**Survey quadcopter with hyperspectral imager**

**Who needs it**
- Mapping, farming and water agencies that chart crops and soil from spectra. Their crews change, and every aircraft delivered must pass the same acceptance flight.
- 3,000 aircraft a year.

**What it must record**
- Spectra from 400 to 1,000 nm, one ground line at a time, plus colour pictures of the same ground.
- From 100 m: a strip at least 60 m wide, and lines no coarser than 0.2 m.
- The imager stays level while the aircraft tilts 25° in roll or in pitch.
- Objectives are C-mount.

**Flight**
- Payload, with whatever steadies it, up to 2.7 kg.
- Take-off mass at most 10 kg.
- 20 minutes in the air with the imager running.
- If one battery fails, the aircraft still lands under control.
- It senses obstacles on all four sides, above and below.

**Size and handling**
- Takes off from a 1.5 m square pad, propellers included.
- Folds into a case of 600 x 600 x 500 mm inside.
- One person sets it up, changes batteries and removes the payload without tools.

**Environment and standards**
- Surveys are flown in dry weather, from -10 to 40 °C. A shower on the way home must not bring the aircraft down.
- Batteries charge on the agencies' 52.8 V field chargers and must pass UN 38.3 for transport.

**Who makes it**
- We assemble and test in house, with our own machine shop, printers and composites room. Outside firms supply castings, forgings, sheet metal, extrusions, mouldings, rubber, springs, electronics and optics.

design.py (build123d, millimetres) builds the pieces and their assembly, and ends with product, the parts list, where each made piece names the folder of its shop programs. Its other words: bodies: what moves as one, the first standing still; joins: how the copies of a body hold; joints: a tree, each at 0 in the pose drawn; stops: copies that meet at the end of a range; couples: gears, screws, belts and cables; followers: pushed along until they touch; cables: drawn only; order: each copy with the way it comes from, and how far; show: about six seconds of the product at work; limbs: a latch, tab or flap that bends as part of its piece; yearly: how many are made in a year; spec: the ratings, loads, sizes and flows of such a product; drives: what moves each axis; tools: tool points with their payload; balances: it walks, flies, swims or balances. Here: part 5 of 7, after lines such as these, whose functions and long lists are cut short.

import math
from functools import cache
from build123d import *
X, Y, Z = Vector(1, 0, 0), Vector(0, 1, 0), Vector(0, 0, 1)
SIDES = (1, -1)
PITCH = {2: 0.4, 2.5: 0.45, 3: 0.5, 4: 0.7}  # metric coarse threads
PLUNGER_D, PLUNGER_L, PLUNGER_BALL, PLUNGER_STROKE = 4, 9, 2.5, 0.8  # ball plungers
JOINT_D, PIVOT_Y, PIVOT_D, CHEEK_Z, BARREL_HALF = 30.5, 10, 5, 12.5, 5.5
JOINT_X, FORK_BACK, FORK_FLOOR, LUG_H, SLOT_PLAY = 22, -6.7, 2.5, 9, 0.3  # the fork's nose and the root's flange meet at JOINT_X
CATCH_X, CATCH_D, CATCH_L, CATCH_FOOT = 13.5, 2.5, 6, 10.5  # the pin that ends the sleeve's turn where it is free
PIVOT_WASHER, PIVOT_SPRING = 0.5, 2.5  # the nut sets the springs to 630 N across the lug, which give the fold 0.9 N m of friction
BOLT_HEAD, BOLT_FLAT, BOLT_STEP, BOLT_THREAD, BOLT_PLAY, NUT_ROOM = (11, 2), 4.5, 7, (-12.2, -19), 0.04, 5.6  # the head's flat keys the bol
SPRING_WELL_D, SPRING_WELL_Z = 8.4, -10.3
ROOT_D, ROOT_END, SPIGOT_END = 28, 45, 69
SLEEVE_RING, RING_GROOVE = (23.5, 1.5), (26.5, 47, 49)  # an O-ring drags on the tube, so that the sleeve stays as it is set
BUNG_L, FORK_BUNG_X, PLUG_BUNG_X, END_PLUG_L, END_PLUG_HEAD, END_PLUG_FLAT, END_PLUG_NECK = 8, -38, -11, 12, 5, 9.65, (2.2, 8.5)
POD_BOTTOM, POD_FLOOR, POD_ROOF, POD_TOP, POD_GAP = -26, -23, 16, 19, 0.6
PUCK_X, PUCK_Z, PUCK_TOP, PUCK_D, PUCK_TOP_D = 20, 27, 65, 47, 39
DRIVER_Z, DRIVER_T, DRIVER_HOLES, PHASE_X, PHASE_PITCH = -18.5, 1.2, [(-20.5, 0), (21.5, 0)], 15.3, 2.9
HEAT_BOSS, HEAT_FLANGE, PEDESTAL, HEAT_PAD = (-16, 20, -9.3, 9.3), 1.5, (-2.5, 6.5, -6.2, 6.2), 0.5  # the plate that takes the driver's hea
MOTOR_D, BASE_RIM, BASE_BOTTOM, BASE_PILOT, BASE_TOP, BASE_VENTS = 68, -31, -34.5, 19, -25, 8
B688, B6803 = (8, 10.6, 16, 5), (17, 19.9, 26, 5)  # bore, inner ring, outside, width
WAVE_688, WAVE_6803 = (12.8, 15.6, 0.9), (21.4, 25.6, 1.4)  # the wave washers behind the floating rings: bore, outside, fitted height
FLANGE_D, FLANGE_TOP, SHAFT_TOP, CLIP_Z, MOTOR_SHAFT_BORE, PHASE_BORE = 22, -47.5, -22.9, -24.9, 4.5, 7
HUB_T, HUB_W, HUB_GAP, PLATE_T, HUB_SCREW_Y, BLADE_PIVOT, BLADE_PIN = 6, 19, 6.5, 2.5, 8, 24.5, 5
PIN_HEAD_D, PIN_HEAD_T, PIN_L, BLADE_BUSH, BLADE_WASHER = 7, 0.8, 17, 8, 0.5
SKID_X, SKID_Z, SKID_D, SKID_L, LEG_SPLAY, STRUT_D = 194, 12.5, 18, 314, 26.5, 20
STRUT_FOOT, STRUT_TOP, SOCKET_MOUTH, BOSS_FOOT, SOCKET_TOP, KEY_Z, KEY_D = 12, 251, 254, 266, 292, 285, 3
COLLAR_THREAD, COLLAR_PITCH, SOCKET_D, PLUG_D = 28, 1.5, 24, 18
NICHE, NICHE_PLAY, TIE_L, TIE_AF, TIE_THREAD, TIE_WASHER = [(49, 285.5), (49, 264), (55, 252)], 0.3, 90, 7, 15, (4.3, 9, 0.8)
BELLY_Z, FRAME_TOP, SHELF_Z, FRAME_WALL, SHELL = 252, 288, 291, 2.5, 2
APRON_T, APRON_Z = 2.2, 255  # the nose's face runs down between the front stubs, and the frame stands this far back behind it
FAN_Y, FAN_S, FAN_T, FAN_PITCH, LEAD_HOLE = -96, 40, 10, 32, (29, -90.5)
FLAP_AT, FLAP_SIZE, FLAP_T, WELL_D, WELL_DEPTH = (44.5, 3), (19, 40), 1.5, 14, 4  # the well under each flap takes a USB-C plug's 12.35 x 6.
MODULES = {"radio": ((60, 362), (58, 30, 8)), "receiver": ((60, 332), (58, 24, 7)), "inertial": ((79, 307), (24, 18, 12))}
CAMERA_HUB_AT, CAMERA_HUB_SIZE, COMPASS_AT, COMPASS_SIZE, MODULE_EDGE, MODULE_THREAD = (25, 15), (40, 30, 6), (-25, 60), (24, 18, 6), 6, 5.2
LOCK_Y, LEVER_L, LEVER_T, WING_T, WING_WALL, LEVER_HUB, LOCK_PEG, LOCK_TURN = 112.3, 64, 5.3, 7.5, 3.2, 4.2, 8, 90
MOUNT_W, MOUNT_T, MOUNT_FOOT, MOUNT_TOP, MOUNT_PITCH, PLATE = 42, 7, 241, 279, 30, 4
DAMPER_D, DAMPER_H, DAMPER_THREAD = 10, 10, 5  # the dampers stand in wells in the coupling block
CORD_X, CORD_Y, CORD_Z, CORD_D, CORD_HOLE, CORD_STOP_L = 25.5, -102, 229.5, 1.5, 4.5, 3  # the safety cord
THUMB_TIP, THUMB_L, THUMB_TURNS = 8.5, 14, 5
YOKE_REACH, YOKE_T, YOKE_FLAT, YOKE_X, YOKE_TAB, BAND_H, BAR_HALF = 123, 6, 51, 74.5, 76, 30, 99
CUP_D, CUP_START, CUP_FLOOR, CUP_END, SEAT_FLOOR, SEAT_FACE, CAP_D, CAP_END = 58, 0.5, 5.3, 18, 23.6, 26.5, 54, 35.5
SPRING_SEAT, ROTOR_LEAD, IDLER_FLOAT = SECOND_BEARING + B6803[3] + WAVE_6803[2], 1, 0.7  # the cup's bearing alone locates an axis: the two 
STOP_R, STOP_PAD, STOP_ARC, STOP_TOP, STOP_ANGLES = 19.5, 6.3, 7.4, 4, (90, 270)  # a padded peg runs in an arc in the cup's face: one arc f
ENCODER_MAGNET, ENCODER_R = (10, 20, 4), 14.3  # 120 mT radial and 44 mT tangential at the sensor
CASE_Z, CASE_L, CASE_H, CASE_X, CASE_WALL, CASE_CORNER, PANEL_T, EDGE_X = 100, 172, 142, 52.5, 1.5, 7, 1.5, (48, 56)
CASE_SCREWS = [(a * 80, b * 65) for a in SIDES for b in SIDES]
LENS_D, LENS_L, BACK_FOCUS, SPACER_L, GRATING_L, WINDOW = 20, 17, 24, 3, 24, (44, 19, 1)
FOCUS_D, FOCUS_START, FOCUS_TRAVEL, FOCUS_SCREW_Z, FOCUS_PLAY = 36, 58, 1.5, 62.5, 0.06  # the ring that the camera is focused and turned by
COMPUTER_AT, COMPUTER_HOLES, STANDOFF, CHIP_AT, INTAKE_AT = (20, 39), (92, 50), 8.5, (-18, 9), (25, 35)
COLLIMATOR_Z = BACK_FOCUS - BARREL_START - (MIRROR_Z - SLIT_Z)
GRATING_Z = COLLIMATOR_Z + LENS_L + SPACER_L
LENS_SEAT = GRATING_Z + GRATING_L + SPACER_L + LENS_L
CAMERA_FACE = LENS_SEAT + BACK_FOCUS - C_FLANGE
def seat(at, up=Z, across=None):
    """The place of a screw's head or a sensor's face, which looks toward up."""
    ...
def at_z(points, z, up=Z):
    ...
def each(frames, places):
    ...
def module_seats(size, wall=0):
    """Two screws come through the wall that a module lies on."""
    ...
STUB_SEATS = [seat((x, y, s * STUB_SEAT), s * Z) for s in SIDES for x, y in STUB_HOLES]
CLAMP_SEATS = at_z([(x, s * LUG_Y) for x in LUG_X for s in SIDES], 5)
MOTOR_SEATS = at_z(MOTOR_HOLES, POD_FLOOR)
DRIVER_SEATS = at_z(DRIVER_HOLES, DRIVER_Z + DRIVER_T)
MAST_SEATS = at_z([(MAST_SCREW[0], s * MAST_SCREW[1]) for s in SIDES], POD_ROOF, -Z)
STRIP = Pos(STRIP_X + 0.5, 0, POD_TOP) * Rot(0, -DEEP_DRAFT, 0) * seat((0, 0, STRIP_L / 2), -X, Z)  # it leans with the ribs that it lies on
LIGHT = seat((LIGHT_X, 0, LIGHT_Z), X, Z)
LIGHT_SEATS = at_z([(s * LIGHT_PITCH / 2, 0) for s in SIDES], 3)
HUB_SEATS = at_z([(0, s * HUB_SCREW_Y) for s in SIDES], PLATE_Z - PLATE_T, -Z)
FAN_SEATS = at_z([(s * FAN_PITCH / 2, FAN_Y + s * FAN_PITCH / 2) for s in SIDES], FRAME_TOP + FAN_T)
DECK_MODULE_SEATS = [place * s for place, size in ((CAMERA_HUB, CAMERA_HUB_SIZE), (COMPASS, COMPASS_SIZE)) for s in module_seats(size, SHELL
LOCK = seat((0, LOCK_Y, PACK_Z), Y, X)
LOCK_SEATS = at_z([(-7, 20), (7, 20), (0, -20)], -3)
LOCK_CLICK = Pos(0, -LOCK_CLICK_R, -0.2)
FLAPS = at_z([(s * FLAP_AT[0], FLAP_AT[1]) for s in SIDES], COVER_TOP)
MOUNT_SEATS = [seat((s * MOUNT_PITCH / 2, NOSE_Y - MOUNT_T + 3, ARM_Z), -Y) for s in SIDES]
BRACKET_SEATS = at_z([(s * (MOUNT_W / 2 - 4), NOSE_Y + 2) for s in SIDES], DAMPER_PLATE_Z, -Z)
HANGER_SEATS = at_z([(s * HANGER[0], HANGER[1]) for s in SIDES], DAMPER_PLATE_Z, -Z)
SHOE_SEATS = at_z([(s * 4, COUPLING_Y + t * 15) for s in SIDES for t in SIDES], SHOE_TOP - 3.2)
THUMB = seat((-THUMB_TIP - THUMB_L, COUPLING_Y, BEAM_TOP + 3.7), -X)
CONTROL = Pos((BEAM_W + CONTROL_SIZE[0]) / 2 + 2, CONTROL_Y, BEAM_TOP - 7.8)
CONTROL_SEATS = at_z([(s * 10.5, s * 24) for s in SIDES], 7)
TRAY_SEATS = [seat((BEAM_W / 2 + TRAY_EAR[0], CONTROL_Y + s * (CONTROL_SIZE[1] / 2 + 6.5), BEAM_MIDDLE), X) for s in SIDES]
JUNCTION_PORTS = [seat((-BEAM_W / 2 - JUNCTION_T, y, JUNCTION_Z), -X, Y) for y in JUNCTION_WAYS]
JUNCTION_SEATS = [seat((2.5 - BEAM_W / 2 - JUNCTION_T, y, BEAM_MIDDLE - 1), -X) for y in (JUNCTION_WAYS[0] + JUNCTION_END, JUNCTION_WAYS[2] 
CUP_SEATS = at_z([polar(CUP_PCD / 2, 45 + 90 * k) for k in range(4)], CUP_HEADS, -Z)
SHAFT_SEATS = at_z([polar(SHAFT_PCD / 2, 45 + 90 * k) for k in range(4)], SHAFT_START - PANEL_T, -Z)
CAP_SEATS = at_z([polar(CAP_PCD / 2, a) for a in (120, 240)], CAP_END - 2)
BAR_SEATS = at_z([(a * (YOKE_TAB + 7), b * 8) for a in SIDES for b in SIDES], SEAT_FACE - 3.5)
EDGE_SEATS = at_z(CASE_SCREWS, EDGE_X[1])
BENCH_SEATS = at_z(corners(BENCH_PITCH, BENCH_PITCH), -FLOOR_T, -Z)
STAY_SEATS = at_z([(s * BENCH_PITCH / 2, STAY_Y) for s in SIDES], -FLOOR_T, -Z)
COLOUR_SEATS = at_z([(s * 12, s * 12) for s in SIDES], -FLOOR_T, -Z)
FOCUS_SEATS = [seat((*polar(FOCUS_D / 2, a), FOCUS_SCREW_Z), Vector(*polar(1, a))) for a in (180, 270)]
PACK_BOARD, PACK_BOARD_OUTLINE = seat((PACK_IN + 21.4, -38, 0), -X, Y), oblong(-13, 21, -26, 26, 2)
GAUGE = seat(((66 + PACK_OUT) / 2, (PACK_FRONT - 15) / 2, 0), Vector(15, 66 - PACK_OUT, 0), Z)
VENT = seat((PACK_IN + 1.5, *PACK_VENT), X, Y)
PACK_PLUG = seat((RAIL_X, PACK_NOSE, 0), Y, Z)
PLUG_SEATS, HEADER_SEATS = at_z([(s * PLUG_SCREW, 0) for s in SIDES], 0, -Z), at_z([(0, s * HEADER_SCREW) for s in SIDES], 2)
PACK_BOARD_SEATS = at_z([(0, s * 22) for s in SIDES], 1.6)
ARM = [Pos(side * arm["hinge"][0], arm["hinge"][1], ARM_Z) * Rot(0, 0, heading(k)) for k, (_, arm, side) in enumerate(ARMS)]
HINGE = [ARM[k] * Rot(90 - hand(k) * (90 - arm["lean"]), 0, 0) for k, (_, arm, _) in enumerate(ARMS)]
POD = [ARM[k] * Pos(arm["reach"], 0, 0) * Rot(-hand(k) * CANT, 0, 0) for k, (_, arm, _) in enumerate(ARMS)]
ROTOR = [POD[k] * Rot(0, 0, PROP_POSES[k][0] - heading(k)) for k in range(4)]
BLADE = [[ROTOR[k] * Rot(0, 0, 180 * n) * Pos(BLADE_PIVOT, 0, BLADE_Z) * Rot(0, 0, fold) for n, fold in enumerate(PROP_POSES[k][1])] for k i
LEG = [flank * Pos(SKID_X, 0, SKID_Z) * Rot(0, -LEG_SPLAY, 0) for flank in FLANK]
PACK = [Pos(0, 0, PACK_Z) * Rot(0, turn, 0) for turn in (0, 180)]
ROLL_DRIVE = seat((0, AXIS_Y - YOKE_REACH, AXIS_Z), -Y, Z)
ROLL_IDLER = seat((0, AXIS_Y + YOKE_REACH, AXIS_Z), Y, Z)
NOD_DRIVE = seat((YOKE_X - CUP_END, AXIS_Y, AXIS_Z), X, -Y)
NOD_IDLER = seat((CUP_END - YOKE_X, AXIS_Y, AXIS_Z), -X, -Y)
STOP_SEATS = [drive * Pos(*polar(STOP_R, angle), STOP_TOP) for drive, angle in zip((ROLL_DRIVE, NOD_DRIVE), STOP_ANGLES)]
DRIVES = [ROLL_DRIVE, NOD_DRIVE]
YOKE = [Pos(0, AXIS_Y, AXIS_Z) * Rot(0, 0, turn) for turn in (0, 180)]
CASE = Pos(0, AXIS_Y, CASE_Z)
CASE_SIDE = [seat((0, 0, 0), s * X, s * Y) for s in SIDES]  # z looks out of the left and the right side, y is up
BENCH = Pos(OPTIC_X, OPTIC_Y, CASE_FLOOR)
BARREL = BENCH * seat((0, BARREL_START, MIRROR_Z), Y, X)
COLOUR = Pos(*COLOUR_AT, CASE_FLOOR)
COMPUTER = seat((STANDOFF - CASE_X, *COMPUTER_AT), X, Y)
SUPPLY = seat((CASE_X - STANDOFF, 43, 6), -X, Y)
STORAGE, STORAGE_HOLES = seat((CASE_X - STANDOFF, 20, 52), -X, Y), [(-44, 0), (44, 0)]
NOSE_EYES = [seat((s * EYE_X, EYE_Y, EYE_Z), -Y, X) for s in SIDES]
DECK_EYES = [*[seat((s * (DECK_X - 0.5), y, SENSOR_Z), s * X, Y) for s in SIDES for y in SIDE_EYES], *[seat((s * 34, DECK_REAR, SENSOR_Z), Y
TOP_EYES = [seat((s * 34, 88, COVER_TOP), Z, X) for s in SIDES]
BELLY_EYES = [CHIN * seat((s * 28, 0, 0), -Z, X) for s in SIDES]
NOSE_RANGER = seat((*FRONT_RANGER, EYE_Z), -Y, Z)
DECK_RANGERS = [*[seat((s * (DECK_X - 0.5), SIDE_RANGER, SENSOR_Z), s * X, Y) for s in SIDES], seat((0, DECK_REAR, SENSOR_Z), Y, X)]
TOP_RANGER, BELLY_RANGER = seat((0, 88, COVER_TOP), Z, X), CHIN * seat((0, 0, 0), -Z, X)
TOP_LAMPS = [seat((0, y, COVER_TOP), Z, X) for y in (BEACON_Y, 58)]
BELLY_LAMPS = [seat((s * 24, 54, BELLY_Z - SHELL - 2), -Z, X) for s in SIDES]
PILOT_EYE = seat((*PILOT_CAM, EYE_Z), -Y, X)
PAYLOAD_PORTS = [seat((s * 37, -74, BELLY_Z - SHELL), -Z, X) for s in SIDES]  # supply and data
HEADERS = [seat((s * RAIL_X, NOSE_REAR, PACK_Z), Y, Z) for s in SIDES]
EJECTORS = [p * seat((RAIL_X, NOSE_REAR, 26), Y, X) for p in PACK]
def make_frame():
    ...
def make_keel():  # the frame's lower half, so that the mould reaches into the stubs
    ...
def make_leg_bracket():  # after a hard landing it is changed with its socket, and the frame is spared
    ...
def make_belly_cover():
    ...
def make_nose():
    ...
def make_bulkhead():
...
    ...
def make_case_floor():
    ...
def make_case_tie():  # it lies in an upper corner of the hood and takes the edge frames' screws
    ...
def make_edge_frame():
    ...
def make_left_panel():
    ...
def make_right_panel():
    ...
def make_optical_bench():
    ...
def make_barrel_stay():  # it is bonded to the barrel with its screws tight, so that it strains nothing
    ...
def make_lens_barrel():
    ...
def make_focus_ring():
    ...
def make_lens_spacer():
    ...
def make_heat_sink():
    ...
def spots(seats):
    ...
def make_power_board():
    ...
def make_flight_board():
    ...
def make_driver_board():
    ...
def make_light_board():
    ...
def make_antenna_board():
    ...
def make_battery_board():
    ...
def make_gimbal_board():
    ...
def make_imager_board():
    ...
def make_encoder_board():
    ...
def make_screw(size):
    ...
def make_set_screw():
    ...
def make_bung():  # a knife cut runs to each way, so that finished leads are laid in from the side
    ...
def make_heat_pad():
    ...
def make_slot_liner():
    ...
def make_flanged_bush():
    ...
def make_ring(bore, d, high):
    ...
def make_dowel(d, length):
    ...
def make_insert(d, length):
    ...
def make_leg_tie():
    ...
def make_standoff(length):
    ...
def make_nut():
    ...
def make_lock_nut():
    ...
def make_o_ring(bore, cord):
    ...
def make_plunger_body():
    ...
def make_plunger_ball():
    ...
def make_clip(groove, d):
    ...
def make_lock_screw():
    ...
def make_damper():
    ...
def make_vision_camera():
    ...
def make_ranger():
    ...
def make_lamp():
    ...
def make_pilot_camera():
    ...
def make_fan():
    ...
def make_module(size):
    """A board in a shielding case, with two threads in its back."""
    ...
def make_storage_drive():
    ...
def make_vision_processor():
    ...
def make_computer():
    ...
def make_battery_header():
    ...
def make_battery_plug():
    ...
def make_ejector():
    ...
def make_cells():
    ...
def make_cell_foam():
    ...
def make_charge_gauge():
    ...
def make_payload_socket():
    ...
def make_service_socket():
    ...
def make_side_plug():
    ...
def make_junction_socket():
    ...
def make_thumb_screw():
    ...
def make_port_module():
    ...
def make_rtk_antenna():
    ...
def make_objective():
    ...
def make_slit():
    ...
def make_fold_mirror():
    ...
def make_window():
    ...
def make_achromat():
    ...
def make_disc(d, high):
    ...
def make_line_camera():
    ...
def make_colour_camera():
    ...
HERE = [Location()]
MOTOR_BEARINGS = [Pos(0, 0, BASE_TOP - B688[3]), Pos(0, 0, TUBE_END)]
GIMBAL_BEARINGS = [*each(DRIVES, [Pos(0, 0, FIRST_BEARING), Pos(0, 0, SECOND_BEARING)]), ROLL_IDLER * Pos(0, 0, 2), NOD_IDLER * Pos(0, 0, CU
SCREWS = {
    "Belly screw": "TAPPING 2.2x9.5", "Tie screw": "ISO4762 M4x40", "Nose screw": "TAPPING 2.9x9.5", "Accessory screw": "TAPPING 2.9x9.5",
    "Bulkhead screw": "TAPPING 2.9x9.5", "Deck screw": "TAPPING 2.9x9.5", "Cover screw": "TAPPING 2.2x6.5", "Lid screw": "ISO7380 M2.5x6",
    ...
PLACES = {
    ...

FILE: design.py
    "Deck module screw": DECK_MODULE_SEATS,
    "Fan": [Pos(0, FAN_Y, FRAME_TOP), CASE * SINK * Pos(0, 0, SINK_H), CASE * INTAKE],
    "Fan screw": FAN_SEATS,
    "Vision camera": NOSE_EYES + DECK_EYES + TOP_EYES + BELLY_EYES,
    "Infrared ranger": [NOSE_RANGER, *DECK_RANGERS, TOP_RANGER, BELLY_RANGER],
    "Beacon": TOP_LAMPS + BELLY_LAMPS,
    "Pilot camera": [PILOT_EYE],
    "Payload socket": PAYLOAD_PORTS,
    "Service socket": each(FLAPS, [Pos(0, 0, -WELL_DEPTH)]),
    "Battery header": HEADERS,
    "Header screw": each(HEADERS, HEADER_SEATS),
    "Ejector": EJECTORS,
    "Lock base": [LOCK],
    "Lock base screw": each([LOCK], LOCK_SEATS),
    "Lock lever": [LOCK],
    "Lock washer": [LOCK * Pos(0, 0, LEVER_T)],
    "Lock screw": [LOCK],
    "Detent body": [LOCK * LOCK_CLICK],
    "Detent ball": [LOCK * LOCK_CLICK],
    # batteries
    "Battery case": PACK,
    "Battery lid": PACK,
    "Cell stack": PACK,
    "Cell foam": PACK,
    "Vent patch": each(PACK, [VENT]),
    "Battery board": each(PACK, [PACK_BOARD]),
    "Battery board screw": each(each(PACK, [PACK_BOARD]), PACK_BOARD_SEATS),
    "Battery plug": each(PACK, [PACK_PLUG]),
    "Plug screw": each(each(PACK, [PACK_PLUG]), PLUG_SEATS),
    "Charge gauge": each(PACK, [GAUGE]),
    # arms
    "Hinge fork": HINGE,
    "Stub screw": each(HINGE, STUB_SEATS),
    "Arm root": HINGE,
    "Pivot bolt": each(HINGE, [Pos(0, PIVOT_Y, 0)]),
    "Pivot washer": each(HINGE, [Pos(0, PIVOT_Y, LUG_H / 2), Pos(0, PIVOT_Y, -LUG_FACE)]),
    "Pivot spring": each(HINGE, [Pos(0, PIVOT_Y, SPRING_WELL_Z - PIVOT_SPRING)]),
    "Pivot nut": each(HINGE, [seat((0, PIVOT_Y, SPRING_WELL_Z - PIVOT_SPRING), -Z, X)]),
    "Catch pin": each(HINGE, [CATCH]),
    "Lock sleeve": HINGE,
    "Sleeve ring": each(HINGE, [seat((sum(RING_GROOVE[1:]) / 2, 0, 0), X)]),
    "Front tube": each(ARM[:2], [seat((ROOT_END, 0, 0), X)]),
    "Rear tube": each(ARM[2:], [seat((ROOT_END, 0, 0), X)]),
    "Tube plug": POD,
    "Harness bung": each(ARM, [Pos(FORK_BUNG_X, 0, 0)]) + each(POD, [Pos(PLUG_BUNG_X, 0, 0)]),
    "Motor mount": POD,
    "Clamp cap": POD,
    "Clamp screw": each(POD, CLAMP_SEATS),
    "Driver plate": POD,
    "Thermal pad": POD,
    "Driver board": each(POD, [Pos(0, 0, DRIVER_Z)]),
    "Driver screw": each(POD, DRIVER_SEATS),
    "Light board": each(POD, [LIGHT]),
    "Light lens": each(POD, [LIGHT]),
    "Light screw": each(each(POD, [LIGHT]), LIGHT_SEATS),
    "Antenna cover": POD[:2],
    "Antenna board": each(POD[:2], [STRIP]),
    "Puck base": POD[2:],
    "Puck dome": each(POD[2:], [Pos(PUCK_X, 0, 0)]),
    "Satellite antenna": each(POD[2:], [Pos(PUCK_X, 0, PUCK_Z + 2)]),
    "Mast screw": each(POD, MAST_SEATS),
    # lift motors and propellers
    "Motor base": POD,
    "Motor screw": each(POD, MOTOR_SEATS),
    "Phase sleeve": each(POD, [Pos(PHASE_X, 0, BASE_BOTTOM)]),
    "Stator core": POD,
    "Stator winding": POD,
    "Motor bearing outer": each(POD, MOTOR_BEARINGS),
    "Motor bearing inner": each(ROTOR, MOTOR_BEARINGS),
    "Motor spring": each(POD, [Pos(0, 0, SPRING_FLOOR)]),
    "Motor shaft": ROTOR,
    "Shaft clip": each(ROTOR, [Pos(0, 0, CLIP_Z)]),
    "Motor bell": ROTOR,
    "Magnet ring": ROTOR,
    "Propeller hub": ROTOR,
    "Blade pin": each(ROTOR, BLADE_PINS),
    "Blade washer": each(each(ROTOR, BLADE_PINS), [Pos(0, 0, -HUB_T - BLADE_WASHER)]),
    "Blade spring": each(each(ROTOR, BLADE_PINS), [Pos(0, 0, -HUB_T - HUB_GAP)]),
    "Anticlockwise blade": BLADE[0] + BLADE[2],
    "Clockwise blade": BLADE[1] + BLADE[3],
    "Blade bush": [place for pair in BLADE for place in pair],
    "Blade plate": ROTOR,
    "Pin clip": each(each(ROTOR, BLADE_PINS), [Pos(0, 0, PIN_CLIP_Z)]),
    "Hub screw": each(ROTOR, HUB_SEATS),
    # legs
    "Leg socket": LEG,
    "Leg key": each(LEG, [LEG_KEY[0] * Pos(0, 0, -SOCKET_D)]),
    "Leg ferrule": LEG,
    "Leg collar": LEG,
    "Strut": each(LEG, [Pos(0, 0, STRUT_FOOT)]),
    "Skid tee": LEG,
    "Skid": each(LEG, [seat((0, -SKID_L / 2, 0), Y)]),
    "Skid cap": each(LEG, [seat((0, s * SKID_L / 2, 0), s * Y) for s in SIDES]),
    # payload mount
    "Mount insert": each(MOUNT_SEATS, [Pos(0, 0, 3 - MOUNT_T - APRON_T)]) + each(HANGER_SEATS, [Pos(0, 0, -PLATE)]),
    "Mount bracket": HERE,
    "Mount screw": MOUNT_SEATS,
    "Damper plate": HERE,
    "Bracket screw": BRACKET_SEATS,
    "Hanger screw": HANGER_SEATS,
    "Damper": DAMPER_FEET,
    "Damper screw": DAMPER_TOPS,
    "Coupling block": HERE,
    "Thumb screw": [THUMB],
    "Cord stop": CORD_SEATS,
    # gimbal
    "Gimbal beam": HERE,
    "Coupling shoe": HERE,
    "Shoe screw": SHOE_SEATS,
    "Controller tray": [CONTROL],
    "Tray screw": TRAY_SEATS,

    "Gimbal board": [CONTROL],
    "Controller lid": [CONTROL],
    "Controller screw": each([CONTROL], CONTROL_SEATS),
    "Beam sleeve": each(BEAM_WAY, [Pos(0, 0, -BEAM_WALL)]),
    "Junction block": HERE,
    "Junction socket": JUNCTION_PORTS,
    "Junction screw": JUNCTION_SEATS,
    "Front leg": [ROLL_DRIVE],
    "Rear leg": [ROLL_IDLER],
    "Lap screw": LAP_SEATS,
    "Yoke": YOKE,
    "Stop pin": [STOP_SEATS[0] * Pos(0, 0, -STOP_TOP - YOKE_T)],
    "Stop pad": each(STOP_SEATS, [Pos(0, 0, -3.2)]),
    "Motor bar": [NOD_DRIVE],
    "Idler bar": [NOD_IDLER],
    "Bar screw": each([NOD_DRIVE, NOD_IDLER], BAR_SEATS),
    "Cable guide": [NOD_IDLER],
    "Guide screw": each([NOD_IDLER], GUIDE_SEATS),
    "Gimbal cup": DRIVES,
    "Cup screw": each(DRIVES, CUP_SEATS),
    "Gimbal stator": DRIVES,
    "Gimbal winding": DRIVES,
    "Gimbal magnet ring": DRIVES,
    "Gimbal shaft": DRIVES,
    "Roll pin": [ROLL_IDLER],
    "Pitch pin": [NOD_IDLER],
    "Shaft sleeve": each(DRIVES, [Pos(0, 0, -5)]),
    "Pin sleeve": [ROLL_IDLER * Pos(0, 0, -5)],
    "Slot liner": DRIVES,
    "Shaft screw": each([*DRIVES, ROLL_IDLER, NOD_IDLER], SHAFT_SEATS),
    "Gimbal bearing outer": GIMBAL_BEARINGS,
    "Gimbal bearing inner": GIMBAL_BEARINGS,
    "Gimbal spring": each(DRIVES, [Pos(0, 0, SPRING_SEAT - WAVE_6803[2])]),
    "Encoder magnet": each(DRIVES, [Pos(0, 0, MAGNET_SEAT)]),
    "Encoder board": each(DRIVES, [Pos(0, 0, SEAT_FACE)]),
    "Encoder cap": DRIVES,
    "Cap screw": each(DRIVES, CAP_SEATS),
    # imager
    "Imager case": [CASE],
    "Case floor": [CASE],
    "Case tie": [CASE * Pos(0, y, z) for y, z in CASE_SCREWS if z > 0],
    "Left panel": [CASE * CASE_SIDE[0]],
    "Stop post": [STOP_SEATS[1] * Pos(0, 0, -8)],
    "Right panel": [CASE * CASE_SIDE[1]],
    "Edge frame": each([CASE], CASE_SIDE),
    "Edge screw": each(each([CASE], CASE_SIDE), EDGE_SEATS),
    "Standoff": each(each([CASE], COMPUTER_POSTS + LEFT_POSTS), [Pos(0, 0, -STANDOFF - PANEL_T)]),
    "Standoff screw": each(each([CASE], COMPUTER_POSTS + LEFT_POSTS), [Pos(0, 0, 1.6)]),
    "Computer": [CASE * COMPUTER],
    "Heat sink": [CASE * SINK],
    "Sink screw": each([CASE * SINK], SINK_SEATS),
    "Intake screw": each([CASE * INTAKE], INTAKE_SEATS),
    "Intake nut": each([CASE * INTAKE], at_z(spots(INTAKE_SEATS), FAN_T)),
    "Storage drive": [CASE * STORAGE],
    "Imager board": [CASE * SUPPLY],
    "Side plug": each([CASE], PLUGS),
    "Port module": [CASE * PORT],
    "Front screw": each([CASE], FRONT_SEATS),
    "Front nut": each(each([CASE], FRONT_SEATS), [seat((0, 0, -CASE_WALL), -Z, X)]),
    "Window": [CASE * BENCH],
    "Optical bench": [CASE * BENCH],
    "Floor screw": each([CASE * BENCH], BENCH_SEATS + STAY_SEATS) + each([CASE * COLOUR], COLOUR_SEATS),
    "Objective": [CASE * BENCH],
    "Slit": [CASE * BENCH],
    "Fold mirror": [CASE * BENCH],
    "Lens barrel": [CASE * BARREL],
    "Barrel stay": [CASE * BENCH],
    "Achromat": each([CASE * BARREL], [Pos(0, 0, COLLIMATOR_Z), seat((0, 0, LENS_SEAT), -Z)]),
    "Lens spacer": each([CASE * BARREL], [Pos(0, 0, z) for z in (GRATING_Z - SPACER_L, GRATING_Z + GRATING_L)]),
    "Grating": [CASE * BARREL * Pos(0, 0, GRATING_Z)],
    "Focus ring": [CASE * BARREL],
    "Focus screw": each(each([CASE * BARREL], FOCUS_SEATS), [Pos(0, 0, -FOCUS_PLAY / 2)]),
    "Line camera": [CASE * BARREL * Pos(0, 0, CAMERA_FACE)],
    "Colour camera": [CASE * COLOUR],
}

if __name__ == "__main__":
    assembly = Compound(children=[
        *[at * make_frame() for at in PLACES["Frame"]],  # Frame
        *[at * make_keel() for at in PLACES["Keel"]],  # Keel
        *[at * make_belly_cover() for at in PLACES["Belly cover"]],  # Belly cover
        *[at * make_screw(SCREWS["Belly screw"]) for at in PLACES["Belly screw"]],  # Belly screw
        *[at * make_leg_bracket() for at in PLACES["Leg bracket"]],  # Leg bracket
        *[at * make_insert(4, 8) for at in PLACES["Side insert"]],  # Side insert
        *[at * make_screw(SCREWS["Side screw"]) for at in PLACES["Side screw"]],  # Side screw
        *[at * make_leg_tie() for at in PLACES["Leg tie"]],  # Leg tie
        *[at * make_ring(*TIE_WASHER) for at in PLACES["Tie washer"]],  # Tie washer
        *[at * make_screw(SCREWS["Tie screw"]) for at in PLACES["Tie screw"]],  # Tie screw
        *[at * make_nose() for at in PLACES["Nose"]],  # Nose
        *[at * make_screw(SCREWS["Nose screw"]) for at in PLACES["Nose screw"]],  # Nose screw
        *[at * make_screw(SCREWS["Accessory screw"]) for at in PLACES["Accessory screw"]],  # Accessory screw
        *[at * make_bulkhead() for at in PLACES["Bulkhead"]],  # Bulkhead
        *[at * make_screw(SCREWS["Bulkhead screw"]) for at in PLACES["Bulkhead screw"]],  # Bulkhead screw
        *[at * make_deck() for at in PLACES["Deck"]],  # Deck
        *[at * make_screw(SCREWS["Deck screw"]) for at in PLACES["Deck screw"]],  # Deck screw
        *[at * make_deck_cover() for at in PLACES["Deck cover"]],  # Deck cover
        *[at * make_port_flap() for at in PLACES["Port flap"]],  # Port flap
        *[at * make_flanged_bush() for at in PLACES["Spine bush"]],  # Spine bush
        *[at * make_screw(SCREWS["Cover screw"]) for at in PLACES["Cover screw"]],  # Cover screw
        *[at * make_spine() for at in PLACES["Spine"]],  # Spine
        *[at * make_spine_lid() for at in PLACES["Spine lid"]],  # Spine lid
        *[at * make_screw(SCREWS["Lid screw"]) for at in PLACES["Lid screw"]],  # Lid screw
        *[at * make_screw(SCREWS["Spine foot screw"]) for at in PLACES["Spine foot screw"]],  # Spine foot screw
        *[at * make_screw(SCREWS["Spine head screw"]) for at in PLACES["Spine head screw"]],  # Spine head screw
        *[at * make_power_board() for at in PLACES["Power board"]],  # Power board
        *[at * make_screw(SCREWS["Power board screw"]) for at in PLACES["Power board screw"]],  # Power board screw
        *[at * make_flight_board() for at in PLACES["Flight board"]],  # Flight board
        *[at * make_screw(SCREWS["Flight board screw"]) for at in PLACES["Flight board screw"]],  # Flight board screw
        *[at * make_module(MODULES["radio"][1]) for at in PLACES["Radio"]],  # Radio
        *[at * make_module(MODULES["receiver"][1]) for at in PLACES["Satellite receiver"]],  # Satellite receiver
        *[at * make_module(MODULES["inertial"][1]) for at in PLACES["Inertial unit"]],  # Inertial unit
        *[at * make_vision_processor() for at in PLACES["Vision processor"]],  # Vision processor
        *[at * make_screw(SCREWS["Processor screw"]) for at in PLACES["Processor screw"]],  # Processor screw
        *[at * make_module(CAMERA_HUB_SIZE) for at in PLACES["Camera hub"]],  # Camera hub
        *[at * make_module(COMPASS_SIZE) for at in PLACES["Compass"]],  # Compass
        *[at * make_screw(SCREWS["Module screw"]) for at in PLACES["Module screw"]],  # Module screw
        *[at * make_screw(SCREWS["Deck module screw"]) for at in PLACES["Deck module screw"]],  # Deck module screw
        *[at * make_fan() for at in PLACES["Fan"]],  # Fan
        *[at * make_screw(SCREWS["Fan screw"]) for at in PLACES["Fan screw"]],  # Fan screw
        *[at * make_vision_camera() for at in PLACES["Vision camera"]],  # Vision camera
        *[at * make_ranger() for at in PLACES["Infrared ranger"]],  # Infrared ranger
        *[at * make_lamp() for at in PLACES["Beacon"]],  # Beacon
        *[at * make_pilot_camera() for at in PLACES["Pilot camera"]],  # Pilot camera
        *[at * make_payload_socket() for at in PLACES["Payload socket"]],  # Payload socket
        *[at * make_service_socket() for at in PLACES["Service socket"]],  # Service socket
        *[at * make_battery_header() for at in PLACES["Battery header"]],  # Battery header
        *[at * make_screw(SCREWS["Header screw"]) for at in PLACES["Header screw"]],  # Header screw
        *[at * make_ejector() for at in PLACES["Ejector"]],  # Ejector
        *[at * make_lock_base() for at in PLACES["Lock base"]],  # Lock base
        *[at * make_screw(SCREWS["Lock base screw"]) for at in PLACES["Lock base screw"]],  # Lock base screw
        *[at * make_lock_lever() for at in PLACES["Lock lever"]],  # Lock lever
        *[at * make_ring(5.3, 10, 6 - LEVER_T) for at in PLACES["Lock washer"]],  # Lock washer
        *[at * make_lock_screw() for at in PLACES["Lock screw"]],  # Lock screw
        *[at * make_plunger_body() for at in PLACES["Detent body"]],  # Detent body
        *[at * make_plunger_ball() for at in PLACES["Detent ball"]],  # Detent ball
        *[at * make_battery_case() for at in PLACES["Battery case"]],  # Battery case
        *[at * make_battery_lid() for at in PLACES["Battery lid"]],  # Battery lid
        *[at * make_cells() for at in PLACES["Cell stack"]],  # Cell stack
        *[at * make_cell_foam() for at in PLACES["Cell foam"]],  # Cell foam
        *[at * make_disc(10, 0.3) for at in PLACES["Vent patch"]],  # Vent patch
        *[at * make_battery_board() for at in PLACES["Battery board"]],  # Battery board
        *[at * make_screw(SCREWS["Battery board screw"]) for at in PLACES["Battery board screw"]],  # Battery board screw
        *[at * make_battery_plug() for at in PLACES["Battery plug"]],  # Battery plug
        *[at * make_screw(SCREWS["Plug screw"]) for at in PLACES["Plug screw"]],  # Plug screw
        *[at * make_charge_gauge() for at in PLACES["Charge gauge"]],  # Charge gauge
        *[at * make_hinge_fork() for at in PLACES["Hinge fork"]],  # Hinge fork
        *[at * make_screw(SCREWS["Stub screw"]) for at in PLACES["Stub screw"]],  # Stub screw
        *[at * make_arm_root() for at in PLACES["Arm root"]],  # Arm root
        *[at * make_pivot_bolt() for at in PLACES["Pivot bolt"]],  # Pivot bolt
        *[at * make_ring(5.1, 10, PIVOT_WASHER) for at in PLACES["Pivot washer"]],  # Pivot washer
        *[at * make_ring(4.2, 8, PIVOT_SPRING) for at in PLACES["Pivot spring"]],  # Pivot spring
        *[at * make_lock_nut() for at in PLACES["Pivot nut"]],  # Pivot nut
        *[at * make_dowel(CATCH_D, CATCH_L) for at in PLACES["Catch pin"]],  # Catch pin
        *[at * make_lock_sleeve() for at in PLACES["Lock sleeve"]],  # Lock sleeve
        *[at * make_o_ring(*SLEEVE_RING) for at in PLACES["Sleeve ring"]],  # Sleeve ring
        *[at * make_front_tube() for at in PLACES["Front tube"]],  # Front tube
        *[at * make_rear_tube() for at in PLACES["Rear tube"]],  # Rear tube
        *[at * make_tube_plug() for at in PLACES["Tube plug"]],  # Tube plug
        *[at * make_bung() for at in PLACES["Harness bung"]],  # Harness bung
        *[at * make_motor_mount() for at in PLACES["Motor mount"]],  # Motor mount
        *[at * make_clamp_cap() for at in PLACES["Clamp cap"]],  # Clamp cap
        *[at * make_screw(SCREWS["Clamp screw"]) for at in PLACES["Clamp screw"]],  # Clamp screw
        *[at * make_driver_plate() for at in PLACES["Driver plate"]],  # Driver plate
        *[at * make_heat_pad() for at in PLACES["Thermal pad"]],  # Thermal pad
        *[at * make_driver_board() for at in PLACES["Driver board"]],  # Driver board
        *[at * make_screw(SCREWS["Driver screw"]) for at in PLACES["Driver screw"]],  # Driver screw
        *[at * make_light_board() for at in PLACES["Light board"]],  # Light board
        *[at * make_light_lens() for at in PLACES["Light lens"]],  # Light lens
        *[at * make_screw(SCREWS["Light screw"]) for at in PLACES["Light screw"]],  # Light screw
        *[at * make_antenna_cover() for at in PLACES["Antenna cover"]],  # Antenna cover
        *[at * make_antenna_board() for at in PLACES["Antenna board"]],  # Antenna board
        *[at * make_puck_base() for at in PLACES["Puck base"]],  # Puck base
        *[at * make_puck_dome() for at in PLACES["Puck dome"]],  # Puck dome
        *[at * make_rtk_antenna() for at in PLACES["Satellite antenna"]],  # Satellite antenna
        *[at * make_screw(SCREWS["Mast screw"]) for at in PLACES["Mast screw"]],  # Mast screw
        *[at * make_motor_base() for at in PLACES["Motor base"]],  # Motor base
        *[at * make_screw(SCREWS["Motor screw"]) for at in PLACES["Motor screw"]],  # Motor screw
        *[at * make_ring(6, 6.9, POD_FLOOR + HEAT_FLANGE - BASE_BOTTOM) for at in PLACES["Phase sleeve"]],  # Phase sleeve
        *[at * make_stator_core() for at in PLACES["Stator core"]],  # Stator core
        *[at * make_stator_winding() for at in PLACES["Stator winding"]],  # Stator winding
        *[at * make_ring(B688[1] + 0.2, B688[2], B688[3]) for at in PLACES["Motor bearing outer"]],  # Motor bearing outer
        *[at * make_ring(B688[0], B688[1], B688[3]) for at in PLACES["Motor bearing inner"]],  # Motor bearing inner
        *[at * make_ring(*WAVE_688) for at in PLACES["Motor spring"]],  # Motor spring
        *[at * make_motor_shaft() for at in PLACES["Motor shaft"]],  # Motor shaft
        *[at * make_clip(6, 12) for at in PLACES["Shaft clip"]],  # Shaft clip
        *[at * make_motor_bell() for at in PLACES["Motor bell"]],  # Motor bell
        *[at * make_magnet_ring() for at in PLACES["Magnet ring"]],  # Magnet ring
        *[at * make_propeller_hub() for at in PLACES["Propeller hub"]],  # Propeller hub
        *[at * make_blade_pin() for at in PLACES["Blade pin"]],  # Blade pin
        *[at * make_ring(5.3, 10, BLADE_WASHER) for at in PLACES["Blade washer"]],  # Blade washer
        *[at * make_ring(5.3, 10, BLADE_WASHER) for at in PLACES["Blade spring"]],  # Blade spring
        *[at * make_blade_ccw() for at in PLACES["Anticlockwise blade"]],  # Anticlockwise blade
        *[at * make_blade_cw() for at in PLACES["Clockwise blade"]],  # Clockwise blade
        *[at * make_blade_bush() for at in PLACES["Blade bush"]],  # Blade bush
        *[at * make_blade_plate() for at in PLACES["Blade plate"]],  # Blade plate
        *[at * make_clip(4, 9) for at in PLACES["Pin clip"]],  # Pin clip
        *[at * make_screw(SCREWS["Hub screw"]) for at in PLACES["Hub screw"]],  # Hub screw
        *[at * make_leg_socket() for at in PLACES["Leg socket"]],  # Leg socket
        *[at * make_dowel(KEY_D, SOCKET_D) for at in PLACES["Leg key"]],  # Leg key
        *[at * make_leg_ferrule() for at in PLACES["Leg ferrule"]],  # Leg ferrule
        *[at * make_leg_collar() for at in PLACES["Leg collar"]],  # Leg collar
        *[at * make_strut() for at in PLACES["Strut"]],  # Strut
        *[at * make_skid_tee() for at in PLACES["Skid tee"]],  # Skid tee
        *[at * make_skid() for at in PLACES["Skid"]],  # Skid
        *[at * make_skid_cap() for at in PLACES["Skid cap"]],  # Skid cap
        *[at * make_insert(3, 4) for at in PLACES["Mount insert"]],  # Mount insert
        *[at * make_mount_bracket() for at in PLACES["Mount bracket"]],  # Mount bracket
        *[at * make_screw(SCREWS["Mount screw"]) for at in PLACES["Mount screw"]],  # Mount screw
        *[at * make_damper_plate() for at in PLACES["Damper plate"]],  # Damper plate
        *[at * make_screw(SCREWS["Bracket screw"]) for at in PLACES["Bracket screw"]],  # Bracket screw
        *[at * make_screw(SCREWS["Hanger screw"]) for at in PLACES["Hanger screw"]],  # Hanger screw
        *[at * make_damper() for at in PLACES["Damper"]],  # Damper
        *[at * make_screw(SCREWS["Damper screw"]) for at in PLACES["Damper screw"]],  # Damper screw
        *[at * make_coupling_block() for at in PLACES["Coupling block"]],  # Coupling block
        *[at * make_thumb_screw() for at in PLACES["Thumb screw"]],  # Thumb screw
        *[at * make_ring(CORD_D, 4.5, CORD_STOP_L) for at in PLACES["Cord stop"]],  # Cord stop
        *[at * make_controller_tray() for at in PLACES["Controller tray"]],  # Controller tray
        *[at * make_gimbal_board() for at in PLACES["Gimbal board"]],  # Gimbal board
        *[at * make_controller_lid() for at in PLACES["Controller lid"]],  # Controller lid
        *[at * make_screw(SCREWS["Controller screw"]) for at in PLACES["Controller screw"]],  # Controller screw
        *[at * make_gimbal_beam() for at in PLACES["Gimbal beam"]],  # Gimbal beam
        *[at * make_coupling_shoe() for at in PLACES["Coupling shoe"]],  # Coupling shoe
        *[at * make_screw(SCREWS["Shoe screw"]) for at in PLACES["Shoe screw"]],  # Shoe screw
        *[at * make_screw(SCREWS["Tray screw"]) for at in PLACES["Tray screw"]],  # Tray screw
        *[at * make_junction_socket() for at in PLACES["Junction socket"]],  # Junction socket
        *[at * make_ring(5, 5.9, BEAM_WALL) for at in PLACES["Beam sleeve"]],  # Beam sleeve
        *[at * make_junction_block() for at in PLACES["Junction block"]],  # Junction block
        *[at * make_screw(SCREWS["Junction screw"]) for at in PLACES["Junction screw"]],  # Junction screw
        *[at * make_front_leg() for at in PLACES["Front leg"]],  # Front leg
        *[at * make_rear_leg() for at in PLACES["Rear leg"]],  # Rear leg
        *[at * make_screw(SCREWS["Lap screw"]) for at in PLACES["Lap screw"]],  # Lap screw
        *[at * make_yoke() for at in PLACES["Yoke"]],  # Yoke
        *[at * make_dowel(4, STOP_TOP + YOKE_T) for at in PLACES["Stop pin"]],  # Stop pin
        *[at * make_ring(3.8, STOP_PAD, 3.2) for at in PLACES["Stop pad"]],  # Stop pad
        *[at * make_motor_bar() for at in PLACES["Motor bar"]],  # Motor bar
        *[at * make_idler_bar() for at in PLACES["Idler bar"]],  # Idler bar
        *[at * make_screw(SCREWS["Bar screw"]) for at in PLACES["Bar screw"]],  # Bar screw
        *[at * make_cable_guide() for at in PLACES["Cable guide"]],  # Cable guide
        *[at * make_screw(SCREWS["Guide screw"]) for at in PLACES["Guide screw"]],  # Guide screw
        *[at * make_gimbal_cup() for at in PLACES["Gimbal cup"]],  # Gimbal cup
        *[at * make_screw(SCREWS["Cup screw"]) for at in PLACES["Cup screw"]],  # Cup screw
        *[at * make_gimbal_stator() for at in PLACES["Gimbal stator"]],  # Gimbal stator
        *[at * make_gimbal_winding() for at in PLACES["Gimbal winding"]],  # Gimbal winding
        *[at * make_gimbal_rotor() for at in PLACES["Gimbal magnet ring"]],  # Gimbal magnet ring
        *[at * make_gimbal_shaft() for at in PLACES["Gimbal shaft"]],  # Gimbal shaft
        *[at * make_roll_pin() for at in PLACES["Roll pin"]],  # Roll pin
        *[at * make_pitch_pin() for at in PLACES["Pitch pin"]],  # Pitch pin
        *[at * make_ring(6, 6.9, 34) for at in PLACES["Shaft sleeve"]],  # Shaft sleeve
        *[at * make_ring(6, 6.9, 22) for at in PLACES["Pin sleeve"]],  # Pin sleeve
        *[at * make_slot_liner() for at in PLACES["Slot liner"]],  # Slot liner
        *[at * make_screw(SCREWS["Shaft screw"]) for at in PLACES["Shaft screw"]],  # Shaft screw
        *[at * make_ring(B6803[1] + 0.2, B6803[2], B6803[3]) for at in PLACES["Gimbal bearing outer"]],  # Gimbal bearing outer
        *[at * make_ring(B6803[0], B6803[1], B6803[3]) for at in PLACES["Gimbal bearing inner"]],  # Gimbal bearing inner
        *[at * make_ring(*WAVE_6803) for at in PLACES["Gimbal spring"]],  # Gimbal spring
        *[at * make_ring(*ENCODER_MAGNET) for at in PLACES["Encoder magnet"]],  # Encoder magnet
        *[at * make_encoder_board() for at in PLACES["Encoder board"]],  # Encoder board
        *[at * make_encoder_cap() for at in PLACES["Encoder cap"]],  # Encoder cap
        *[at * make_screw(SCREWS["Cap screw"]) for at in PLACES["Cap screw"]],  # Cap screw
        *[at * make_imager_case() for at in PLACES["Imager case"]],  # Imager case
        *[at * make_case_floor() for at in PLACES["Case floor"]],  # Case floor
        *[at * make_case_tie() for at in PLACES["Case tie"]],  # Case tie
        *[at * make_left_panel() for at in PLACES["Left panel"]],  # Left panel
        *[at * make_standoff(8) for at in PLACES["Stop post"]],  # Stop post
        *[at * make_right_panel() for at in PLACES["Right panel"]],  # Right panel
        *[at * make_edge_frame() for at in PLACES["Edge frame"]],  # Edge frame
        *[at * make_screw(SCREWS["Edge screw"]) for at in PLACES["Edge screw"]],  # Edge screw
        *[at * make_standoff(STANDOFF + PANEL_T) for at in PLACES["Standoff"]],  # Standoff
        *[at * make_screw(SCREWS["Standoff screw"]) for at in PLACES["Standoff screw"]],  # Standoff screw
        *[at * make_computer() for at in PLACES["Computer"]],  # Computer
        *[at * make_heat_sink() for at in PLACES["Heat sink"]],  # Heat sink
        *[at * make_screw(SCREWS["Sink screw"]) for at in PLACES["Sink screw"]],  # Sink screw
        *[at * make_screw(SCREWS["Intake screw"]) for at in PLACES["Intake screw"]],  # Intake screw
        *[at * make_nut() for at in PLACES["Intake nut"]],  # Intake nut
        *[at * make_storage_drive() for at in PLACES["Storage drive"]],  # Storage drive
        *[at * make_imager_board() for at in PLACES["Imager board"]],  # Imager board

        *[at * make_side_plug() for at in PLACES["Side plug"]],  # Side plug
        *[at * make_port_module() for at in PLACES["Port module"]],  # Port module
        *[at * make_screw(SCREWS["Front screw"]) for at in PLACES["Front screw"]],  # Front screw
        *[at * make_nut() for at in PLACES["Front nut"]],  # Front nut
        *[at * make_window() for at in PLACES["Window"]],  # Window
        *[at * make_optical_bench() for at in PLACES["Optical bench"]],  # Optical bench
        *[at * make_screw(SCREWS["Floor screw"]) for at in PLACES["Floor screw"]],  # Floor screw
        *[at * make_objective() for at in PLACES["Objective"]],  # Objective
        *[at * make_slit() for at in PLACES["Slit"]],  # Slit
        *[at * make_fold_mirror() for at in PLACES["Fold mirror"]],  # Fold mirror
        *[at * make_lens_barrel() for at in PLACES["Lens barrel"]],  # Lens barrel
        *[at * make_barrel_stay() for at in PLACES["Barrel stay"]],  # Barrel stay
        *[at * make_achromat() for at in PLACES["Achromat"]],  # Achromat
        *[at * make_lens_spacer() for at in PLACES["Lens spacer"]],  # Lens spacer
        *[at * make_disc(LENS_D, GRATING_L) for at in PLACES["Grating"]],  # Grating
        *[at * make_focus_ring() for at in PLACES["Focus ring"]],  # Focus ring
        *[at * make_set_screw() for at in PLACES["Focus screw"]],  # Focus screw
        *[at * make_line_camera() for at in PLACES["Line camera"]],  # Line camera
        *[at * make_colour_camera() for at in PLACES["Colour camera"]],  # Colour camera
    ])

# Pieces
ALU, STRONG, SHEET = "aluminium 6061-T6", "aluminium 7075-T6", "aluminium 5052-H32"
NYLON, ASA, BLEND = "PA6-GF30", "ASA", "PC-ABS V0"
GREY, BLACK, CARBON, GLASS = "#4d4a50 plastic", "#232325 plastic", "#353238 plastic", "#101014 plastic"
STATOR = "outrunner motor stator 6009, 24 slots, 110 KV, 52.8 V 20 A"
GIMBAL_STATOR = "frameless torque motor stator 50 x 8, 18 slots, 0.25 N m, 13.6 V 2.5 A"
PLUNGER = "ball plunger M4 x 9, slot, stainless steel, strong spring, 8 to 14 N"


def made(name, material, finish="black anodised", **more):
    return {"folder": name.lower().replace(" ", "_"), "material": material, "finish": finish, **more}


def unit(name, grams, finish, **more):
    return {"bought": name, "grams": grams, "finish": finish, **more}


def thread(male, d, start, end, pitch=None):
    return {"male": male, "d": d, "pitch": pitch or PITCH[d], "from": start, "to": end}


def module(name, grams, size):
    return unit(name, grams, "steel", threads=[thread(False, 2.5, (x, y, 0), (x, y, MODULE_THREAD)) for x, y in spots(module_seats(size))])


def sleeving(length):
    return unit(f"silicone sleeving 6 x 7, {length} long", round(0.012 * length, 2), "black rubber", material="silicone")


# What carries load is moulded in glass-filled nylon, the shells and radomes in ASA, and the packs' cases in a flame-retardant blend.
# Every screw in metal is set with thread-locker, which is not drawn
PIECES = {
    "Frame": made("Frame", NYLON, GREY),
    "Belly cover": made("Belly cover", NYLON, GREY),
    "Leg bracket": made("Leg bracket", NYLON, GREY),
    "Side insert": {"bought": "INSERT M4x8"},
    "Leg tie": unit("aluminium hexagon spacer M4 x 90, 7 across flats, tapped at both ends", 9.3, "aluminium", material="aluminium",
                    threads=[thread(False, 4, (s * TIE_L / 2, 0, 0), (s * (TIE_L / 2 - TIE_THREAD), 0, 0)) for s in SIDES]),
    "Tie washer": {"bought": "ISO7089 M4", "finish": "blackened steel"},
    "Nose": made("Nose", ASA, GREY),
    "Bulkhead": made("Bulkhead", NYLON, BLACK),
    "Deck": made("Deck", ASA, GREY),
    "Deck cover": made("Deck cover", ASA, GREY),
    "Port flap": made("Port flap", "rubber EPDM", "#4d4a50 rubber"),
    "Spine": made("Spine", "aluminium A380", "black paint"),
    "Spine lid": made("Spine lid", SHEET),
    "Power board": made("Power board", "FR4", "green"),
    "Flight board": made("Flight board", "FR4", "green"),
    "Radio": module("radio module 2.4 and 5.8 GHz, with Ethernet for video, 5 V 6 W", 28, MODULES["radio"][1]),
    "Satellite receiver": module("two-antenna RTK receiver module 5 V 1.5 W", 16, MODULES["receiver"][1]),
    "Inertial unit": module("twin inertial unit and barometer on soft mounts, 5 V 0.5 W", 14, MODULES["inertial"][1]),
    "Vision processor": unit("vision processor module with heat sink, 12 V 10 W", 48, "black anodised"),
    "Camera hub": module("camera and ranger hub module 5 V 2 W", 8, CAMERA_HUB_SIZE),
    "Compass": module("twin three-axis compass module 5 V 0.1 W", 4, COMPASS_SIZE),
    "Fan": unit("axial fan 40 x 40 x 10, 12 V 1 W", 16, BLACK),
    "Vision camera": unit("vision camera module, global shutter, 3.3 V 0.3 W", 3, GLASS),
    "Infrared ranger": unit("infrared time-of-flight ranger module 8 m, 3.3 V 0.3 W", 3, GLASS),
    "Beacon": unit("LED beacon module with lens, 5 V 1 W", 3, "clear"),
    "Pilot camera": unit("sealed pilot's camera module 145 degrees, 5 V 1 W", 18, GLASS),
    "Payload socket": unit("keyed panel socket with plug, 8 poles, 4 A a pole", 6, "blackened steel"),
    "Service socket": unit("waterproof USB-C panel socket, 5 V", 2, BLACK),
    "Battery header": unit("battery blade header 60 V 60 A, with two signal contacts", 9, BLACK),
    "Ejector": unit("spring plunger 6 x 14, smooth body, 10 N", 2.5, "stainless steel"),
    "Lock base": made("Lock base", ALU),
    "Lock lever": made("Lock lever", NYLON, BLACK),
    "Lock washer": unit("wave spring washer 5.3 x 10, free 1.4, 50 N at 0.7", 0.1, "stainless steel"),
    "Lock screw": unit("shoulder screw 5 x 6, M4 x 5", 3.1, "blackened steel", threads=[thread(True, 4, (0, 0, 0), (0, 0, -5))]),
    "Battery case": made("Battery case", BLEND, GREY),
    "Battery lid": made("Battery lid", SHEET, "dark grey anodised"),
    "Cell stack": unit("lithium polymer cell stack 12S, 52.8 V 5935 mAh, with protection, thermistor and warming foil", 1205, "aluminium"),
    "Cell foam": unit("polyurethane foam pad 118 x 76 x 6, as it is pressed to 4.3", 5, "grey rubber", material="foam"),
    "Vent patch": unit("adhesive vent membrane 10 mm, acrylic on nylon fleece", 0.03, "white plastic", material="nylon"),
    "Battery board": made("Battery board", "FR4", "green"),
    "Battery plug": unit("battery blade receptacle 60 V 60 A, with two signal contacts", 8, BLACK),
    "Charge gauge": unit("membrane key with four LEDs, 3.3 V", 1, BLACK),
    "Hinge fork": made("Hinge fork", STRONG, "dark grey anodised"),
    "Catch pin": {"bought": "ISO2338 2.5x6"},
    "Arm root": made("Arm root", STRONG, "dark grey anodised"),
    "Pivot bolt": made("Pivot bolt", "stainless steel 303", "stainless steel", threads=[thread(True, 4, (0, 0, BOLT_THREAD[1]), (0, 0, BOLT_THREAD[0]))]),
    "Pivot washer": unit("phosphor bronze thrust washer 5.1 x 10 x 0.5", 0.26, "bronze", material="bronze"),
    "Pivot spring": unit("disc spring washers DIN 2093 A, 8 x 4.2 x 0.4, stainless, two opposed sets of three, free 2.8, 630 N at 2.5", 0.68, "stainless steel"),
    "Pivot nut": {"bought": "ISO10511 M4", "finish": "blackened steel"},
    "Detent body": unit(PLUNGER, 0.67, "stainless steel", threads=[thread(True, PLUNGER_D, (0, 0, -PLUNGER_L), (0, 0, 0))]),
    "Detent ball": unit(PLUNGER, 0.064, "stainless steel"),
    "Lock sleeve": made("Lock sleeve", ALU),
    "Sleeve ring": {"bought": "ORING 23.5x1.5", "finish": "black rubber"},
    "Front tube": unit("carbon fibre tube 24 x 22 x 275", 30.5, CARBON, material="carbon fibre"),
    "Rear tube": unit("carbon fibre tube 24 x 22 x 237", 26.5, CARBON, material="carbon fibre"),
    "Tube plug": made("Tube plug", NYLON, BLACK),
    "Harness bung": unit("slit silicone sealing insert for a 12 mm bore, four ways", 1, "black rubber", material="silicone"),
    "Motor mount": made("Motor mount", NYLON, BLACK),
    "Clamp cap": made("Clamp cap", NYLON, BLACK),
    "Driver plate": made("Driver plate", ALU),
    "Thermal pad": unit("adhesive thermal pad 9 x 12.4 x 0.5, insulating, 6 W/mK", 0.17, "grey rubber", material="silicone"),
    "Driver board": made("Driver board", "FR4", "green"),
    "Light board": made("Light board", "FR4", "white"),
    "Light lens": made("Light lens", "acrylic", "clear"),
    "Antenna cover": made("Antenna cover", ASA, BLACK),
    "Antenna board": made("Antenna board", "FR4", "white"),
    "Puck base": made("Puck base", ASA, BLACK),
    "Puck dome": made("Puck dome", ASA, BLACK),
    "Satellite antenna": unit("active helix antenna for RTK, 5 V 0.2 W", 14, "copper"),
    "Motor base": made("Motor base", ALU),
    "Phase sleeve": sleeving(13),
    "Stator core": unit(STATOR, 52, "steel", material="laminated silicon steel"),
    "Stator winding": unit(STATOR, 50, "copper", material="copper"),
    "Motor bearing outer": {"bought": "BEARING 688"},
    "Motor bearing inner": {"bought": "BEARING 688"},
    "Motor spring": unit("wave spring washer for bearing 625, 15.6 x 12.8 x 0.2, 20 N", 0.098, "bright steel", material="spring steel", flexible=True),
    "Motor shaft": made("Motor shaft", "stainless steel 303", "stainless steel"),
    "Shaft clip": {"bought": "DIN6799 6"},
    "Motor bell": made("Motor bell", ALU),
    "Magnet ring": unit("outrunner motor rotor ring 6009, 28 neodymium magnets in a steel yoke", 38, "nickel", material="steel ring with neodymium magnets"),
    "Propeller hub": made("Propeller hub", STRONG),
    "Blade pin": made("Blade pin", "stainless steel 303", "stainless steel"),
    "Blade washer": unit("ptfe washer M5, 5.3 x 10 x 0.5", 0.06, "white plastic", material="PTFE"),
    "Blade spring": unit("wave spring washer 5.3 x 10, free 1.1, 25 N at 0.5", 0.1, "stainless steel"),
    "Anticlockwise blade": made("Anticlockwise blade", NYLON, GREY),
    "Clockwise blade": made("Clockwise blade", NYLON, GREY),
    "Blade bush": made("Blade bush", "brass C360", "brass"),
    "Blade plate": made("Blade plate", STRONG),
    "Pin clip": {"bought": "DIN6799 4"},
    "Leg socket": made("Leg socket", ALU, threads=[thread(True, COLLAR_THREAD, (0, 0, SOCKET_MOUTH), (0, 0, BOSS_FOOT), COLLAR_PITCH)]),
    "Leg key": {"bought": "ISO2338 3x24"},
    "Leg ferrule": made("Leg ferrule", ALU),
    "Leg collar": made("Leg collar", "acetal (POM)", BLACK, threads=[thread(False, COLLAR_THREAD, (0, 0, BOSS_FOOT - 1), (0, 0, SOCKET_MOUTH), COLLAR_PITCH)]),
    "Strut": unit("carbon fibre tube 20 x 18 x 239", 22, CARBON, material="carbon fibre"),
    "Skid tee": made("Skid tee", NYLON, BLACK),
    "Skid": unit("carbon fibre tube 18 x 16 x 314", 26, CARBON, material="carbon fibre"),
    "Skid cap": made("Skid cap", "rubber EPDM", "black rubber"),
    "Mount insert": {"bought": "INSERT M3x4"},
    "Mount bracket": made("Mount bracket", ALU),
    "Damper plate": made("Damper plate", ALU),
    "Damper": unit("bonded silicone isolator 10 x 10, stud M3 x 5 and tapped hole M3, hard grade, 80 N", 2.2, "black rubber",
                   threads=[thread(True, 3, (0, 0, 0), (0, 0, -DAMPER_THREAD)), thread(False, 3, (0, 0, DAMPER_H), (0, 0, DAMPER_H - DAMPER_THREAD))]),
    "Coupling block": made("Coupling block", ALU),
    "Coupling shoe": made("Coupling shoe", ALU),
    "Thumb screw": unit("knurled thumb screw DIN 653 M3 x 14, with a nylon locking patch", 2.9, "blackened steel", threads=[thread(True, 3, (0, 0, 0), (0, 0, -THUMB_L))]),
    "Cord stop": unit("swaged stop sleeve for 1.5 mm wire rope", 0.37, "copper"),
    "Controller tray": made("Controller tray", ALU),
    "Gimbal board": made("Gimbal board", "FR4", "green"),
    "Controller lid": made("Controller lid", ASA, BLACK),
    "Gimbal beam": made("Gimbal beam", ALU),
    "Spine bush": unit("flanged plain bush 8 x 10 x 10, flange 15, plastic", 0.55, "dark grey plastic", material="filled pa6 with solid lubricant"),
    "Beam sleeve": unit("silicone sleeving 5 x 6, 5 long", 0.05, "black rubber", material="silicone"),
    "Junction block": made("Junction block", NYLON, BLACK),
    "Junction socket": unit("push-pull panel socket, keyed, 8 mm, 2 A a pole", 2.5, "nickel"),
    "Front leg": made("Front leg", ALU),
    "Rear leg": made("Rear leg", ALU),
    "Yoke": made("Yoke", ALU),
    "Stop pin": {"bought": "ISO2338 4x10"},
    "Stop pad": unit("silicone sleeving 3.8 x 6, 3.2 long, as it is stretched on its peg", 0.06, "black rubber", material="silicone"),
    "Motor bar": made("Motor bar", ALU),
    "Idler bar": made("Idler bar", ALU),
    "Cable guide": made("Cable guide", "acetal (POM)", BLACK),
    "Gimbal cup": made("Gimbal cup", ALU),
    "Gimbal stator": unit(GIMBAL_STATOR, 42, "steel", material="laminated silicon steel"),
    "Gimbal winding": unit(GIMBAL_STATOR, 34, "copper", material="copper"),
    "Gimbal magnet ring": unit("frameless torque motor rotor ring 50 x 8, 20 neodymium magnets on a steel hub, bore 26", 27, "nickel", material="steel ring with neodymium magnets"),
    "Gimbal shaft": made("Gimbal shaft", STRONG, "aluminium"),
    "Roll pin": made("Roll pin", STRONG, "aluminium"),
    "Pitch pin": made("Pitch pin", STRONG),
    "Shaft sleeve": sleeving(34),
    "Pin sleeve": sleeving(22),
    "Slot liner": unit("silicone sleeving 7.5 x 8.5, 3 long, as it lies in its slot", 0.05, "black rubber", material="silicone"),
    "Gimbal bearing outer": {"bought": "BEARING 6803"},
    "Gimbal bearing inner": {"bought": "BEARING 6803"},
    "Gimbal spring": unit("wave spring washer for bearing 6000, 25.6 x 21.4 x 0.3, 40 N", 0.365, "bright steel", material="spring steel", flexible=True),
    "Encoder magnet": unit("ring magnet 20 x 10 x 4, magnetised across", 7.1, "nickel"),
    "Encoder board": made("Encoder board", "FR4", "green"),
    "Encoder cap": made("Encoder cap", ALU),
    "Imager case": made("Imager case", SHEET),
    "Case floor": made("Case floor", ALU),
    "Case tie": made("Case tie", ALU, "aluminium"),
    "Left panel": made("Left panel", SHEET),
    "Stop post": {"bought": "STANDOFF M2.5x8", "finish": "blackened steel"},
    "Right panel": made("Right panel", SHEET),
    "Edge frame": made("Edge frame", ALU, "#1f9fb8 anodised"),
    "Standoff": {"bought": "STANDOFF M2.5x10", "finish": "blackened steel"},
    "Computer": unit("single-board computer 16 GB, 12 V 18 W", 75, "green"),
    "Heat sink": made("Heat sink", "aluminium 6063-T6"),
    **dict.fromkeys(("Intake nut", "Front nut"), {"bought": "ISO4032 M3"}),
